We sell school and hobby paints, and we need a flat watercolour paint tin that children and travelling painters can carry and refill.
We press and lacquer thin sheet metal and mould plastics. Plan for 200,000 tins a year.

1. It holds twelve colours as the trade's refill tablets, 30 mm across and 4.5 mm thick.
2. A painter can change any one colour by hand, with a pull of 2 to 10 N. No colour may leave its place while the shut tin is carried in a bag.
3. It also holds one tube of white, 72 mm long with its cap and 11 mm across, with a flat tail 13.5 mm wide. The tube lifts out.
4. There is room for the painter's own brush, up to 180 mm long and 9 mm thick.
5. It gives four separate places to mix paint, each for at least 4 ml, one of them for a wash of at least 15 ml. They are level when the tin is in use on a table.
6. Shut, it fits a space of 250 x 105 x 17 mm, everything that sticks out included.
7. Filled, it weighs no more than 220 g.
8. On the table, it takes a brush pressed down with 5 N on any colour or mixing place.
9. People also hold it open in one hand. Half-full mixes must then stay in, and a mixing brush pressing with 1 N must leave no lasting bend.
10. A child can open it with 5 to 15 N, and it stays shut in a school bag.
11. It is used wet and rinsed under the tap. Paint water must not leak onto the table, and wet colours must not run into each other.
12. No bare sheet edge where hands take hold.
13. Our moulds are two-plate tools without slides. We have no machines for pressing or filling paint.

---

**What the brief fixes**

The tablets, the tube and the brush set the plan. The 17 mm height limits how deep the mixing places can be. There are two separate load cases: 5 N with the tin on a table, and 1 N with it open in the hand, where the hinge has to carry the load.

**1. Two rows of six, with the tube across the end**

A 30 mm tablet needs a holder about 33 mm wide, so I take a 34 mm pitch.
- One row of twelve is 407 mm long, which is too long.
- Three rows of four take 101 mm for the holders, 3 mm for walls and 6 mm for hinge and catch. That is 110 mm against 105 mm, with no room for a brush.
- Two rows of six are 203 mm long. The tube's bay adds 14.5 mm at the right end, and the base comes to 222 x 87.5 mm.

The rows are 49 mm apart. This leaves a brush channel 14 mm wide and 204 mm long, and its floor runs on into the bay, 0.35 mm lower.

**2. The lid is the palette**

A separate folding palette in 0.3 mm steel sheet, about 220 x 85 mm, adds 220 x 85 x 0.3 x 0.00785 = 44 g. The filled tin would then reach about 234 g, which is over the limit. So the wells are drawn into the lid, and the lid swings back onto the table.

The long well is 216 x 46 mm and the three short ones are 71 x 35 mm, all 2.2 mm deep. With sides at 35 degrees they hold about 20 ml and 4.7 ml. When shut, the wells stand upward over the colours.

**3. A hinge at half the height**

A lid turned through 180 degrees about an axis at height h brings its top from H down to 2h - H. For the top to land on the table, h must be H/2, here 7.5 mm. An axis at the 12.3 mm rim would leave the lid 9.6 mm in the air, and the hinge would carry every brush stroke.

The lid's rim is curled round a 1.1 mm steel wire. Two notches bare the wire, which turns there in two moulded knuckles, 18.5 mm wide and 149 mm apart. Each knuckle is a cradle with a lip 0.95 mm thick rolled over the wire. The remaining opening is 0.5 mm, so the wire can't come out.

In the hand, the lid's skirt rests against four ribs under each knuckle, 4.25 mm below the axis. The lid's far edge is 91.5 mm from the axis, so the lever is about 21.5 to 1. A 1 N brush plus 0.3 N for the lid's weight puts 1.3 x 91.5 / 4.25 = 28 N on eight ribs. A lid this flat leaves no room for a longer stop.

**4. A one-piece moulded base**

A pressed steel base with a plastic tray in it would weigh about 63 + 20 g, against about 44 g for one moulding. The filled tin would then reach about 229 g, over the limit, and paint water would collect between the two pieces.

The base is therefore one high-impact polystyrene (HIPS) moulding with no holes. Walls are 1.5 mm, floor and decks 1.25 mm, the bay's floor 0.9 mm. Two hollow decks, 5.75 mm high, carry the colours.

**5. Colours in pans that pull out**

Each tablet is glued into a square HIPS pan with a 30.2 mm bore. A raised edge, 0.7 mm high, keeps wet colours apart. Under the pan, a foot ring 20 mm across, 0.7 mm thick and 3.75 mm long enters a closed socket in the deck.

A plain press fit would go loose with a slightly small foot. Instead, three ribs press the ring from outside and three from inside, 0.05 mm each. A foot that shrinks more loses grip on one set and gains it on the other.

The shut lid lets a pan rise 2.9 mm at most, less than the foot's length. There is 4.5 mm under the flange, so a fingernail reaches its corners from the channel.

**6. A catch made from the two pieces already there**

A lid held by friction alone would depend on a drawn skirt and a moulded wall that can scatter by about 0.25 mm together. Some tins would fall open.

Two barbs stand 0.95 mm out of the front wall, and a dent stands 0.65 mm into the lid's skirt. They overlap by 0.6 mm, and both walls spring as they pass. The barbs' undersides slope at 45 degrees, so that a lift releases them. A thumb tab at the foot of the wall reaches 0.3 mm past the lid's curl and lies 5 mm below it: one thumb holds down, the other lifts.

The shut lid rests on the front rim and clears the rear one by 0.2 mm, so closing doesn't strain the hinge.

**Making**

- **Base:** injection moulded, parting at the rim. Barbs and tab lie side by side in plan, so both draw straight without slides. Fingers of the core form the wall above the tab and knuckles. The knuckles' lips are moulded upright. The gate is at the rim's left end, under the shut lid. The barbs are cut shallow in the mould at first, and deepened to suit the first lids.
- **Lid:** 0.3 mm DC01 steel with a tin coat, blanked, drawn with its wells, trimmed and notched, then lacquered. The dent is beaded and the rim curled afterwards. A gauge from the rear skirt, set to each batch of bases, fixes how far the dent is pressed. Gentle well sides and 1.5 mm edge radii limit the stretch.
- **Hinge wire:** galvanised C45 steel, cut from coil to 200 mm. The curl's straight part is 205 mm.
- **Pans:** HIPS, 2.4 million a year plus those for refills, from a multi-cavity mould, parting under the flange and gated on its edge.
- **Bought:** tablets, and the filled tube with its cap, since we can't work paint.

**Assembly**

1. Lay the wire along the lid's rear skirt and curl the rim round it.
2. Bring the bare wire into the cradles with the lid upright, lay the lid open, and roll the lips over with a hot punch.
3. Glue the tablets into the pans.
4. Push the pans into their sockets in colour order.
5. Lay in the tube, shut the lid and try the catch.

**Check against the brief**

1. Twelve 30 mm tablets: met, with 0.2 mm of play on the diameter.
2. Changing a colour: to be tested. I estimate a pull of about 6 N. A foot ring 0.8 mm thick would take 7 N, but about 11 N with a foot 0.1 mm oversize, which would miss. The ring is therefore 0.7 mm thick: even if the grip falls only in proportion, the oversize foot then takes 11 x 0.7 / 0.8 = 9.6 N. Staying in place when shut: met, 2.9 mm of rise against a 3.75 mm foot. The tablets are glued in, so refills must be sold in their pans.
3. Tube: to be tested. It fits in plan, in a bay 14.5 mm wide and 84 mm long. On a floor level with the channel's, the barrel would pass only 0.15 mm below the land between the wells, which scatter in lid and base can use up. The bay's floor is therefore sunk by 0.35 mm, for 0.15 + 0.35 = 0.5 mm of room; the mould must still fill the 0.9 mm that is left.
4. Brush: met, 204 mm of length and 11 mm of height for 180 and 9 mm.
5. Mixing: met, 20 ml for 15 and three times 4.7 ml for 4, level on the table.
6. Size: met, 226.4 x 93.5 x 15 mm over curl, knuckles and tab, in 250 x 105 x 17 mm.
7. Mass: met. I budget 198 g against 220 g; the pieces add up to about 190 g (lid 62, base 44, pans 21, tablets 53, tube 8, wire 1.5).
8. 5 N on the table: met. The table carries the lid. Spread by the tablet, 5 N bends the 0.9 mm pan floor to 1.24 x 5 / (3.14 x 0.9²) = 2.4 MPa. The deck spans 35 mm; counting only the 13 mm of it beside a socket, it sees 5 x 35 / 4 / (13 x 1.25² / 6) = 13 MPa. HIPS yields at about 20 MPa.
9. Open in the hand: to be tested. I expect the lid to sink about 2 degrees, which lifts the paint 0.8 mm at one side of the long well; half full, that just stays in. A lasting bend should start at 2 to 3 N in the middle of the far edge, but at a corner one knuckle takes nearly all the load, so perhaps at half that. If 1 N there leaves a bend, the knuckles must be wider. The lid must not be leant on.
10. Catch: to be tested. I estimate 10 N. With every dent pressed alike it would be 3.5 to 21 N at the ends of the tolerances, which would miss. Tuning the barbs to the first lids only centres that spread, so the dent is also pressed to a gauge from the rear skirt, set to each batch of bases, to keep the overlap within 0.12 mm. With the force rising as its square, that gives 10 x (0.48 / 0.6)² = 6.4 N to 10 x (0.72 / 0.6)² = 14.4 N. That doesn't show that the tin stays shut in a school bag: the weakest catches must be tried in a packed one, and the overlap held closer if they open.
11. Water: met for leaks, to be tested for rust. The base has no holes, the lid's notches end 2.7 mm above the wells, and the pans have raised edges. The lid has no seal, so the tin must be emptied of water before it is carried. Rust is open: the curl keeps rinse water round the wire, and if curling cracks the lacquer, the rim needs a second coat.
12. Edges: met. The rim's edge is turned into the curl; cut edges remain only in the two notches, which the knuckles fill to within 0.8 mm.
13. Tooling: met, two-plate moulds only, and the paint is bought.

**Open points**

- Pan foot and bay floor hold up release until first pans pull out at 2 to 10 N and first bases fill at the bay.
- The catch holds it up until first lids and bases open at 5 to 15 N and stay shut in the bag.
- The lid holds it up until it keeps half-full mixes in the hand, takes 1 N at a far corner and survives rinsing.

design.py (build123d, millimetres) builds the pieces and their assembly, and ends with product, the parts list, where each made piece names the folder of its shop programs. Its other words: bodies: what moves as one, the first standing still; joins: how the copies of a body hold; joints: a tree, each at 0 in the pose drawn; after: joints that move first; holds_by: the pair that keeps a setting, or hand, or load; loose: taken away before the rest moves; stops: copies that meet at the end of a range; order: each copy with the way it comes from, and how far; show: about six seconds of the product at work; set: formed after fitting; comes_out: pulls right out; tube: a soft hose that may be pinched shut; carries: the load of its use; yearly: how many are made in a year; spec: the ratings, loads, sizes and flows of such a product; turn: leaves its place by turning.

FILE: design.py
"""Watercolour box: a moulded base with twelve pans of colour and a tube of white, under a hinged tinplate lid."""
from math import cos, degrees, radians, sin, tan

from build123d import *


# Base
BASE_L, BASE_W, BASE_CORNER, WALL, RIM_R = 222, 87.5, 8.5, 1.5, 0.25
BASE_H, PARTING_Z, FLOOR, DECK_Z, HEM_R = 12.3, 12, 1.25, 5.75, 0.5
DRAFT, SHUT_OFF, ROOT_R, LEAD_IN = 1, 3, 0.4, 0.3
DECK_END, DECK_CORNER, CHANNEL_W, PLATE_L, PLATE_W, PLATE_CORNER = 94.5, 1, 14, 191, 7.5, 2
PLATE_DEPTH = 0.15
BAY_L, BAY_W, BAY_CORNER, BAY_SINK = 82, 13, 6, 0.35  # the bay's floor is sunk, so that the tube clears the shut lid
WALL_Y, SLOPE = BASE_W / 2, tan(radians(DRAFT))

# Lid
LID_L, LID_W, LID_CORNER = 223, 89, 9  # inside the skirt
SHEET = 0.3  # tinplate
SHUT_H, SHOULDER_R, CURL_ANGLE = 15, 0.75, 295
RIM_PLAY = 0.2  # shut, the lid bears on the front rim and clears the rear one
WELLS_L, LONG_WELL_W, SHORT_WELL_W, WELL_LAND = 216, 46, 35, 1.5
WELL_CORNER, WELL_SLOPE, WELL_R = 6.5, 35, 1.5
WELL_DEPTH, SHORT_WELL_L = SHUT_H - BASE_H - RIM_PLAY - SHEET, (WELLS_L - 2 * WELL_LAND) / 3

# Hinge
WIRE_D, WIRE_L = 1.1, 200
LID_CURL, REAR_GAP = WIRE_D + 2 * SHEET, 0.5
HINGE_Y, HINGE_Z = WALL_Y + REAR_GAP + LID_CURL / 2, SHUT_H / 2
LID_Y, SHUT = HINGE_Y + (LID_CURL + LID_W) / 2, 180 + degrees(RIM_PLAY / BASE_W)
KNUCKLE_W, KNUCKLE_PITCH, KNUCKLE_R, SIDE_PLAY = 18.5, 149, 1.6, 0.5
KNUCKLE_XS, NOTCH_W = (-KNUCKLE_PITCH / 2, KNUCKLE_PITCH / 2), KNUCKLE_W + 2 * SIDE_PLAY
BORE_R, CRADLE_H, LIP_ANGLE = WIRE_D / 2 + 0.1, 2.1, 135
NOTCH_DEPTH, NOTCH_R = 2.3, 0.5
LIP_T = KNUCKLE_R - BORE_R
HEELS, HEEL_T, HEEL_Z = 4, 1, 3  # ribs under each knuckle stop the open lid level

# Catch: two barbs on the front wall, over a dent in the lid's skirt
PANEL_W, PANEL_OUT, BARBS_W, BARB_W, BARB_OUT = 30, 0.25, 19, 3.5, 0.95
BARB_Z, BARB_LAND, BARB_R, RAMP = 10.75, 0.3, 0.2, 45
DENT_L, DENT_DEPTH = 23, 0.65
DENT_H, DENT_R = 2.6, 0.5
FRONT_GAP = LID_W - BASE_W - REAR_GAP
DENT_Z = SHUT_H - RIM_PLAY - BARB_Z - (FRONT_GAP - BARB_OUT) * tan(radians(90 - RAMP)) + DENT_H / 2
TAB_W, TAB_TIP_W, TAB_OUT = 11, 8.5, 3
TAB_H = 1.5  # the thumb tab lies at the foot of the wall, 5 below the shut lid's curl

# Pans and tablets
TABLET_D, TABLET_LAND = 30, 0.7  # the standard 30 mm refill tablet
TABLET_H, DISH = 4.5, 0.7
PAN_W, PAN_CORNER, PAN_EDGE_W, PAN_EDGE_R, PAN_BORE = 33, 3.6, 1.2, 0.4, TABLET_D + 0.2
PAN_WALL, PAN_EDGE_H, PAN_ROOT_R = 0.9, 0.7, 0.25
CUP_R = PAN_BORE / 2 + PAN_WALL
FOOT_D, FOOT_T, FOOT_H = 20, 0.7, 3.75  # longer than the shut lid lets a pan rise
SOCKET_D, SOCKET_DEPTH = FOOT_D + 0.4, 4
GRIPS, GRIP_ARC, GRIP_T, GRIP_H, GRIP_TOP = 3, 12, 1.15, 1.5, 2.5  # ribs outside the foot, and as many inside
SQUEEZE = 0.05  # at each rib: a pan pulls out with about 6 N
GRIP_OUT_R, GRIP_IN_R = FOOT_D / 2 - SQUEEZE, FOOT_D / 2 - FOOT_T - (FOOT_H + GRIP_H - SOCKET_DEPTH) * SLOPE + SQUEEZE
PILLAR_Z = DECK_Z - SOCKET_DEPTH - FLOOR
PAN_PITCH, ROW_PITCH, FIRST_PAN_X = 34, 49, -91.5
PANS = [(FIRST_PAN_X + i * PAN_PITCH, side * ROW_PITCH / 2) for side in (1, -1) for i in range(6)]

# Tube
TUBE_D, TUBE_ROUND_L, TUBE_L, SHOULDER_H = 11, 28, 59.5, 1.8
TAIL_W, TAIL_T, FOLD_L, FOLD_T = 13.4, 0.6, 4.5, 1.5
NECK_D, NECK_PITCH, NECK_L, NOZZLE_D = 6, 1, 5.5, 3  # M6 tube neck
CAP_D, CAP_H, COLLAR_D, COLLAR_H, CAP_RIBS, RIB_D = 8.2, 6.5, 9.2, 1.8, 24, 0.6
TUBE_X, TUBE_Y, TUBE_SKEW = 100.6, 28.3, 1.2  # it lies just clear of the pans' flanges, not tucked under them

UP = (Align.CENTER, Align.CENTER, Align.MIN)


def base_outline(out):
    """The plan of the base's rim, grown by out."""
    with BuildSketch() as plan:
        RectangleRounded(BASE_L + 2 * out, BASE_W + 2 * out, BASE_CORNER + out)
    return plan.sketch


def lid_outline(out):
    """The plan of the inside of the lid's skirt, grown by out."""
    with BuildSketch() as plan:
        RectangleRounded(LID_L + 2 * out, LID_W + 2 * out, LID_CORNER + out)
    return plan.sketch


def rolled(radius, thickness, start, angle):
    """The section of a strip rolled to that outside radius, from the direction start."""
    with BuildSketch() as section:
        with BuildLine():
            outer = CenterArc((0, 0), radius, start, angle)
            inner = CenterArc((0, 0), radius - thickness, start, angle)
            Line(outer @ 0, inner @ 0)
            Line(outer @ 1, inner @ 1)
        make_face()
    return section.sketch


def decks(inset, clip):
    """The plan of the two decks beside the brush channel, set in by inset, within the rim grown by clip."""
    with BuildSketch() as plan:
        with Locations((DECK_END - inset, CHANNEL_W / 2 + inset)):
            RectangleRounded(BASE_L, BASE_W, DECK_CORNER, align=(Align.MAX, Align.MIN))
        mirror(about=Plane.XZ)
        add(base_outline(clip), mode=Mode.INTERSECT)
    return plan.sketch


def finger(width, z):
    """The front view of a finger of the mould's core, which reaches down the outside of a wall to z."""
    top = width / 2 + (PARTING_Z - z) * tan(radians(SHUT_OFF))
    with BuildSketch() as view:
        Polygon((-width / 2, z), (width / 2, z), (top, PARTING_Z), (-top, PARTING_Z), align=None)
    return view.sketch


def pad(x, y, width, z):
    """The strip of the long wall at y that such a finger forms: its draft runs the other way."""
    side = 1 if y > 0 else -1
    with BuildPart() as strip:
        with BuildSketch(Plane.YZ):
            Polygon((y, PARTING_Z), (y + side * PARTING_Z * SLOPE / 2, 0), (y - side * WALL / 2, 0), (y - side * WALL / 2, PARTING_Z), align=None)
        extrude(amount=BASE_L / 2, both=True)
        with BuildSketch(Plane.XZ), Locations((x, 0)):
            add(finger(width, z))
        extrude(amount=BASE_W, both=True, mode=Mode.INTERSECT)
    return strip.part


def moulded_base():
    """The base without the lips of its knuckles."""
    with BuildPart() as base:
        with BuildSketch(Plane.XY.offset(PARTING_Z)):
            add(base_outline(0))
        extrude(amount=-PARTING_Z, taper=DRAFT)
        extrude(base.faces().sort_by(Axis.Z)[-1], amount=BASE_H - PARTING_Z)
        fillet(base.edges().group_by(Axis.Z)[0], HEM_R)

        # The room inside: a raised deck for each row of pans, the brush channel between them, the tube's bay at their end
        with BuildPart(mode=Mode.SUBTRACT) as room:
            with BuildSketch(Plane.XY.offset(BASE_H)):
                add(base_outline(-WALL))
            extrude(amount=FLOOR - BASE_H, taper=DRAFT)
            with BuildSketch(Plane.XY.offset(FLOOR)):
                add(decks(0, 0))
            extrude(amount=DECK_Z - FLOOR, taper=DRAFT, mode=Mode.SUBTRACT)
            fillet(room.edges().filter_by_position(Axis.Z, 0, DECK_Z + 0.1), ROOT_R)
        fillet(base.edges().group_by(Axis.Z)[-1], RIM_R)

        # Sunk plate for the colour numbers
        with BuildSketch(Plane.XY.offset(FLOOR)), Locations(((PANS[0][0] + PANS[5][0]) / 2, 0)):
            RectangleRounded(PLATE_L, PLATE_W, PLATE_CORNER)
        extrude(amount=-PLATE_DEPTH, mode=Mode.SUBTRACT)

        # Sunk floor under the tube
        with BuildSketch(Plane.XY.offset(FLOOR)), Locations(((DECK_END + BASE_L / 2 - WALL) / 2, 0)):
            RectangleRounded(BAY_W, BAY_L, BAY_CORNER)
        extrude(amount=-BAY_SINK, mode=Mode.SUBTRACT)

        # The decks are hollow underneath
        with BuildPart(mode=Mode.SUBTRACT) as hollow:
            with BuildSketch():
                add(decks(FLOOR, -WALL))
            extrude(amount=DECK_Z - FLOOR, taper=DRAFT)
            fillet(hollow.edges().filter_by(lambda edge: edge.center().Z > 0.1), ROOT_R)

        # A closed socket for each pan
        radius, bottom = SOCKET_D / 2, DECK_Z - SOCKET_DEPTH
        with Locations(*[(x, y, PILLAR_Z) for x, y in PANS]):
            Cone(radius + FLOOR, radius + FLOOR + SOCKET_DEPTH * SLOPE, SOCKET_DEPTH, align=UP)
        with Locations(*[(x, y, bottom) for x, y in PANS]):
            Cone(radius, radius + SOCKET_DEPTH * SLOPE, SOCKET_DEPTH, align=UP, mode=Mode.SUBTRACT)
        fillet(base.edges().filter_by(lambda edge: edge.is_closed), ROOT_R)

        # Ribs press the pan's foot from outside and inside by turns, so that a foot which shrinks more or less is still gripped
        for face, way, start in ((GRIP_OUT_R, 1, 0), (GRIP_IN_R, -1, 180 / GRIPS)):
            with BuildPart(mode=Mode.PRIVATE) as grip:
                with BuildSketch(Plane.XZ), Locations((face, 0)):
                    Polygon((0, 0), (way * GRIP_T, 0), (way * GRIP_T, GRIP_TOP), (way * LEAD_IN, GRIP_TOP), (0, GRIP_H), align=None)
                revolve(axis=Axis.Z, revolution_arc=GRIP_ARC)
            with Locations(*[(x, y, bottom) for x, y in PANS]), PolarLocations(0, GRIPS, start):
                add(grip.part)

        # Catch: a panel on the front wall, two barbs with a long lead-in, and the thumb tab between and below them
        front = -WALL_Y - PANEL_OUT
        with BuildSketch(Plane.YZ) as panel:
            Polygon((front, BASE_H), (front, PARTING_Z), (front + PARTING_Z * SLOPE, 0), (WALL / 2 - WALL_Y, 0), (WALL / 2 - WALL_Y, BASE_H), align=None)
            fillet(panel.vertices().group_by(Axis.Y)[-1].sort_by(Axis.X)[0], RIM_R)
        extrude(amount=PANEL_W / 2, both=True)
        for side in (-1, 1):
            with BuildSketch(Plane.YZ.offset(side * (BARBS_W - BARB_W) / 2)) as barb, Locations((-WALL_Y, 0)):
                Polygon((0, PARTING_Z), (-PANEL_OUT, PARTING_Z), (-BARB_OUT, BARB_Z + BARB_LAND), (-BARB_OUT, BARB_Z),
                        (0, BARB_Z - BARB_OUT * tan(radians(90 - RAMP))), align=None)
                fillet(barb.vertices().group_by(Axis.X)[0], BARB_R)
            extrude(amount=BARB_W / 2, both=True)
        add(pad(0, front, TAB_W, TAB_H))
        with BuildPart() as tab:
            with BuildSketch(), Locations((0, -WALL_Y)):
                Polygon((-TAB_W / 2, WALL / 2), (-TAB_W / 2, -2 * PANEL_OUT), (-TAB_TIP_W / 2, -TAB_OUT),
                        (TAB_TIP_W / 2, -TAB_OUT), (TAB_W / 2, -2 * PANEL_OUT), (TAB_W / 2, WALL / 2), align=None)
            extrude(amount=TAB_H)
            fillet(tab.faces().sort_by(Axis.Y)[0].edges(), ROOT_R)

        # Knuckles: a cradle for the wire, on ribs whose heels meet the open lid's skirt
        root, heel = WALL_Y - WALL / 2, HINGE_Y + WIRE_D / 2
        for x in KNUCKLE_XS:
            add(pad(x, WALL_Y, KNUCKLE_W, HINGE_Z - BORE_R))
            with BuildSketch(Plane.YZ.offset(x)) as cradle:
                with Locations((root, HINGE_Z)):
                    Rectangle(HINGE_Y + KNUCKLE_R - root, CRADLE_H, align=(Align.MIN, Align.MAX))
                fillet(cradle.vertices().group_by(Axis.X)[-1].sort_by(Axis.Y)[0], CRADLE_H - BORE_R)
                with Locations((HINGE_Y, HINGE_Z)):
                    Circle(BORE_R, mode=Mode.SUBTRACT)
            extrude(amount=KNUCKLE_W / 2, both=True)
            with BuildPart(mode=Mode.PRIVATE) as rib:
                with BuildSketch(Plane.YZ):
                    Polygon((root, HINGE_Z - 2 * BORE_R), (root, HEEL_Z - heel + root), (heel, HEEL_Z), (heel, HINGE_Z - 2 * BORE_R), align=None)
                extrude(amount=HEEL_T / 2, both=True)
            with Locations((x, 0)), GridLocations(KNUCKLE_W / HEELS, 0, HEELS, 1):
                add(rib.part)
    return base.part


def with_lips(section):
    """The base with a lip of this section, drawn about the wire, on each cradle."""
    with BuildPart() as base:
        add(moulded_base())
        for x in KNUCKLE_XS:
            with BuildSketch(Plane.YZ.offset(x)), Locations((HINGE_Y, HINGE_Z)):
                add(section)
            extrude(amount=KNUCKLE_W / 2, both=True)
    return base.part


def make_base():
    # The lips are moulded upright, and rolled over the wire with a hot punch
    return with_lips(rolled(KNUCKLE_R, LIP_T, 0, LIP_ANGLE))


def lid_form(out, top):
    """The drawn lid, lying open, as a solid: its inside (out 0) or its outside (out SHEET)."""
    shoulder, grow = SHEET + WELL_DEPTH - out, out * tan(radians(WELL_SLOPE / 2))
    with BuildPart() as form:
        with BuildSketch(Plane.XY.offset(shoulder)):
            add(lid_outline(out))
        extrude(amount=top - shoulder)
        fillet(form.edges().group_by(Axis.Z)[0], SHOULDER_R + out)

        # One long and three short mixing wells
        with BuildSketch(Plane.XY.offset(shoulder)):
            with Locations((0, (SHORT_WELL_W + WELL_LAND) / 2)):
                RectangleRounded(WELLS_L + 2 * grow, LONG_WELL_W + 2 * grow, WELL_CORNER + grow)
            with Locations((0, -(LONG_WELL_W + WELL_LAND) / 2)), GridLocations(SHORT_WELL_L + WELL_LAND, 0, 3, 1):
                RectangleRounded(SHORT_WELL_L + 2 * grow, SHORT_WELL_W + 2 * grow, WELL_CORNER + grow)
        extrude(amount=-WELL_DEPTH, taper=90 - WELL_SLOPE)
        fillet(form.edges().group_by(Axis.Z)[0], WELL_R + out)
        land = form.faces().filter_by(Plane.XY).sort_by(Axis.Z)[-2]
        fillet([edge for wire in land.inner_wires() for edge in wire.edges()], WELL_R - out)
    return form.part


def dented_form(out):
    """The same solid, with the catch's dent pressed into the front of its skirt."""
    shrink = 2 * out * tan(radians(RAMP / 2))
    with BuildPart() as form:
        add(lid_form(out, HINGE_Z))
        with BuildSketch(Plane.XZ.offset(-LID_W / 2 - out)), Locations((0, DENT_Z)):
            SlotOverall(DENT_L - shrink, DENT_H - shrink)
        extrude(amount=DENT_DEPTH, taper=90 - RAMP, mode=Mode.SUBTRACT)
        crest, root = form.edges(Select.LAST).group_by(Axis.Y)[::2]
        fillet(crest, DENT_R + SHEET - out)
        fillet(root, DENT_R + out)
    return form.part


def make_lid():
    with BuildPart() as lid:
        add(dented_form(SHEET))
        add(dented_form(0), mode=Mode.SUBTRACT)

        # Curled rim
        with BuildSketch(Plane.YZ), Locations(((LID_W + LID_CURL) / 2, HINGE_Z)):
            add(rolled(LID_CURL / 2, SHEET, 180, -CURL_ANGLE))
        sweep(path=Pos(0, 0, HINGE_Z) * lid_outline(LID_CURL / 2).wire())

        # Notches that bare the wire for the knuckles
        with BuildSketch(Plane.XZ.offset(LID_Y - HINGE_Y)), Locations(*[(x, HINGE_Z) for x in KNUCKLE_XS]):
            RectangleRounded(NOTCH_W, 2 * NOTCH_DEPTH, NOTCH_R)
        extrude(amount=LID_CURL, both=True, mode=Mode.SUBTRACT)
    return lid.part


def make_hinge_wire():
    with BuildPart() as wire:
        with BuildSketch(Plane.YZ):
            Circle(WIRE_D / 2)
        extrude(amount=WIRE_L / 2, both=True)
    return wire.part


def make_pan():
    with BuildPart() as pan:
        # Square flange with a raised edge
        with BuildSketch(Plane.XY.offset(TABLET_H)):
            RectangleRounded(PAN_W, PAN_W, PAN_CORNER)
        extrude(amount=PAN_WALL + PAN_EDGE_H)
        with BuildSketch(Plane.XY.offset(TABLET_H + PAN_WALL)):
            RectangleRounded(PAN_W - 2 * PAN_EDGE_W, PAN_W - 2 * PAN_EDGE_W, PAN_CORNER - PAN_EDGE_W)
        extrude(amount=PAN_EDGE_H, mode=Mode.SUBTRACT)
        fillet(pan.edges().group_by(Axis.Z)[-1], PAN_EDGE_R)

        # Cup for the tablet, on a foot ring
        Cone(CUP_R, CUP_R + TABLET_H * SLOPE, TABLET_H, align=UP)
        with Locations((0, 0, PAN_WALL)):
            Cone(PAN_BORE / 2, PAN_BORE / 2 + TABLET_H * SLOPE, TABLET_H, align=UP, mode=Mode.SUBTRACT)
        with Locations((0, 0, -FOOT_H)):
            Cylinder(FOOT_D / 2, FOOT_H, align=UP)
            Cone(FOOT_D / 2 - FOOT_T, FOOT_D / 2 - FOOT_T - FOOT_H * SLOPE, FOOT_H, align=UP, mode=Mode.SUBTRACT)
        tip, under_floor, on_floor, under_flange, _ = pan.edges().filter_by(lambda edge: edge.is_closed).group_by(Axis.Z)
        fillet(under_floor + on_floor + under_flange, PAN_ROOT_R)
        chamfer(tip.sort_by(SortBy.RADIUS)[-1], LEAD_IN)
    return pan.part


def make_tablet():
    radius = TABLET_D / 2
    with BuildPart() as tablet:
        with BuildSketch(Plane.XZ):
            with BuildLine():
                Polyline((0, TABLET_H - DISH), (0, 0), (radius, 0), (radius, TABLET_H), (radius - TABLET_LAND, TABLET_H))
                TangentArc((0, TABLET_H - DISH), (radius - TABLET_LAND, TABLET_H), tangent=(1, 0))
            make_face()
        revolve(axis=Axis.Z)
        chamfer(tablet.edges().filter_by(GeomType.CIRCLE).sort_by(Axis.Z)[0], LEAD_IN)
    return tablet.part


def make_tube():
    """Along z, with the shoulder's edge at z = 0 and the neck upward."""
    # The thin wall and the paste in it are one solid
    with BuildPart() as tube:
        # The round barrel flattens toward the folded tail
        for share, spread, flat in ((0, 0, 0), (0.25, 0.07, 0.07), (0.5, 0.27, 0.28), (0.75, 0.58, 0.6), (1, 1, 1)):
            with BuildSketch(Plane.XY.offset(-TUBE_ROUND_L - share * (TUBE_L - TUBE_ROUND_L))):
                Ellipse((TUBE_D + spread * (TAIL_W - TUBE_D)) / 2, (TUBE_D + flat * (TAIL_T - TUBE_D)) / 2)
        loft()
        with BuildSketch(Plane.YZ), Locations((0, 0.2 - TUBE_L - FOLD_L / 2)):
            RectangleRounded(FOLD_T, FOLD_L, 0.3)
        extrude(amount=TAIL_W / 2 + 0.05, both=True)
        with BuildSketch():
            Circle(TUBE_D / 2)
        extrude(amount=-TUBE_ROUND_L)

        # Shoulder, neck and nozzle
        Cone(TUBE_D / 2, NECK_D / 2, SHOULDER_H, align=UP)
        with Locations((0, 0, SHOULDER_H)):
            Cylinder(NECK_D / 2, NECK_L, align=UP)
            Cylinder(NOZZLE_D / 2, NECK_L, align=UP, mode=Mode.SUBTRACT)
    return tube.part


def make_cap():
    with BuildPart() as cap:
        with BuildSketch():
            Circle(CAP_D / 2)
            with PolarLocations(CAP_D / 2, CAP_RIBS):
                Circle(RIB_D / 2)
        extrude(amount=CAP_H)
        Cylinder(COLLAR_D / 2, COLLAR_H, align=UP)
        Cylinder(NECK_D / 2, NECK_L, align=UP, mode=Mode.SUBTRACT)
    return cap.part


TUBE_AT = (TUBE_X, TUBE_Y, FLOOR - BAY_SINK + TUBE_D / 2)
TUBE_WAY = (-sin(radians(TUBE_SKEW)), cos(radians(TUBE_SKEW)), 0)

if __name__ == "__main__":
    pan, tablet = make_pan(), make_tablet()
    in_pan = [Pos(x, y, DECK_Z + PAN_WALL) for x, y in PANS]
    in_bay = Pos(TUBE_AT) * Rot(0, 0, TUBE_SKEW) * Rot(-90, 0, 0)
    assembly = Compound(children=[
        make_base(),  # Base-1
        Pos(0, LID_Y, 0) * make_lid(),  # Lid-1
        Pos(0, HINGE_Y, HINGE_Z) * make_hinge_wire(),  # Hinge wire-1
        *[Pos(x, y, DECK_Z) * pan for x, y in PANS],  # Pan
        in_pan[0] * tablet,  # Yellow tablet-1
        in_pan[1] * tablet,  # Orange tablet-1
        in_pan[2] * tablet,  # Red tablet-1
        in_pan[3] * tablet,  # Magenta tablet-1
        in_pan[4] * tablet,  # Violet tablet-1
        in_pan[5] * tablet,  # Blue tablet-1
        in_pan[6] * tablet,  # Dark blue tablet-1
        in_pan[7] * tablet,  # Dark green tablet-1
        in_pan[8] * tablet,  # Light green tablet-1
        in_pan[9] * tablet,  # Ochre tablet-1
        in_pan[10] * tablet,  # Brown tablet-1
        in_pan[11] * tablet,  # Black tablet-1
        in_bay * make_tube(),  # Tube-1
        in_bay * Pos(0, 0, SHOULDER_H) * make_cap(),  # Tube cap-1
    ])

COLOURS = {"Yellow": "#e3c726", "Orange": "#e36943", "Red": "#d74341", "Magenta": "#a13259", "Violet": "#4d4358", "Blue": "#2a539f",
           "Dark blue": "#414462", "Dark green": "#3d615b", "Light green": "#77b244", "Ochre": "#b18c4d", "Brown": "#936255", "Black": "#41433f"}
TABLETS = [f"{colour} tablet-1" for colour in COLOURS]
PAN_COPIES = [f"Pan-{i + 1}" for i in range(len(PANS))]
TUBE_UNIT = "tube of white watercolour 4 ml with screw cap"

product = {
    "name": "Watercolour tin with twelve pans",
    "yearly": 200000,

    "pieces": {
        "Base": {"folder": "base", "material": "HIPS", "finish": "#eef0ea plastic", "set": True},
        "Lid": {"folder": "lid", "material": "steel DC01", "finish": "#e4e9ef paint", "set": True},  # tinplate
        "Hinge wire": {"folder": "hinge_wire", "material": "steel C45", "finish": "zinc steel"},
        "Pan": {"folder": "pan", "material": "HIPS", "finish": "#f3f4f5 plastic"},
        **{f"{colour} tablet": {"bought": f"watercolour refill tablet 30 mm, {colour.lower()}", "material": "pressed pigment", "finish": f"{shade} matt paint", "grams": 4.4}
           for colour, shade in COLOURS.items()},
        "Tube": {"bought": TUBE_UNIT, "material": "aluminium", "finish": "#e9eef0 paint", "grams": 7.5,
                 "threads": [{"male": True, "d": NECK_D, "pitch": NECK_PITCH, "from": [0, 0, SHOULDER_H], "to": [0, 0, SHOULDER_H + NECK_L]}]},
        "Tube cap": {"bought": TUBE_UNIT, "material": "PP", "finish": "white plastic", "grams": 0.3,
                     "threads": [{"male": False, "d": NECK_D, "pitch": NECK_PITCH, "from": [0, 0, 0], "to": [0, 0, NECK_L]}]},
    },
    "bodies": {"box": ["Base-1"], "lid": ["Lid-1", "Hinge wire-1"], "tube": ["Tube-1"], "cap": ["Tube cap-1"]},
    "joins": [
        ["Hinge wire-1", "Lid-1", "crimp"],
        *[[pan, "Base-1", "press"] for pan in PAN_COPIES],
        *[[tablet, pan, "glue"] for tablet, pan in zip(TABLETS, PAN_COPIES)],
    ],

    "joints": [
        # Open, the lid lies on the table, or on the heels when the box is picked up; shut, the catch holds it; in between, the hand does
        {"name": "lid", "type": "hinge", "on": "box", "moves": "lid", "at": [0, HINGE_Y, HINGE_Z], "axis": [1, 0, 0], "range": [0, SHUT], "holds_by": ["Base-1", "Lid-1"]},
        {"name": "tube", "type": "slide", "on": "box", "moves": "tube", "at": TUBE_AT, "axis": [0, 0, 1], "range": [0, 100], "loose": True},
        {"name": "cap", "type": "screw", "on": "tube", "moves": "cap", "at": TUBE_AT, "axis": TUBE_WAY, "pitch": NECK_PITCH, "range": [0, 2160], "comes_out": True, "after": {"tube": 30}},
    ],
    "stops": [{"joint": "lid", "at": angle, "between": ["Lid-1", "Base-1"]} for angle in (0, SHUT)],
    "order": [
        {"put": ["Hinge wire-1"]},
        {"put": ["Lid-1"], "from": [0, 1, 0], "travel": 10},
        {"put": ["Base-1"], "turn": {"at": [0, HINGE_Y, HINGE_Z], "axis": [1, 0, 0], "angle": -90}, "from": [0, -1, 0], "travel": 10},  # then its lips are rolled
        *[{"group": colour, "steps": [{"put": [pan]}, {"put": [tablet], "from": [0, 0, 1], "travel": 10}]}
          for colour, pan, tablet in zip(COLOURS, PAN_COPIES, TABLETS)],
        *[{"put": [f"@{colour}"], "from": [0, 0, 1], "travel": 20} for colour in COLOURS],
        {"put": ["Tube-1", "Tube cap-1"], "from": [0, 0, 1], "travel": 20},
    ],
    "show": [
        {"move": {"lid": SHUT}, "seconds": 1.5},
        {"move": {"lid": 0}, "seconds": 1.5},
        {"move": {"tube": 30}, "seconds": 0.7},
        {"move": {"cap": 2160}, "seconds": 1},
        {"move": {"cap": 0}, "seconds": 1},
        {"move": {"tube": 0}, "seconds": 0.7},
    ],
    "carries": [{"on": ["Lid-1"], "newtons": 5}, {"on": ["Yellow tablet-1"], "newtons": 5}],  # a brush, pressed hard, with the box on the table
    "spec": {"size": [226, 183, 12.3], "grams": 198},
}
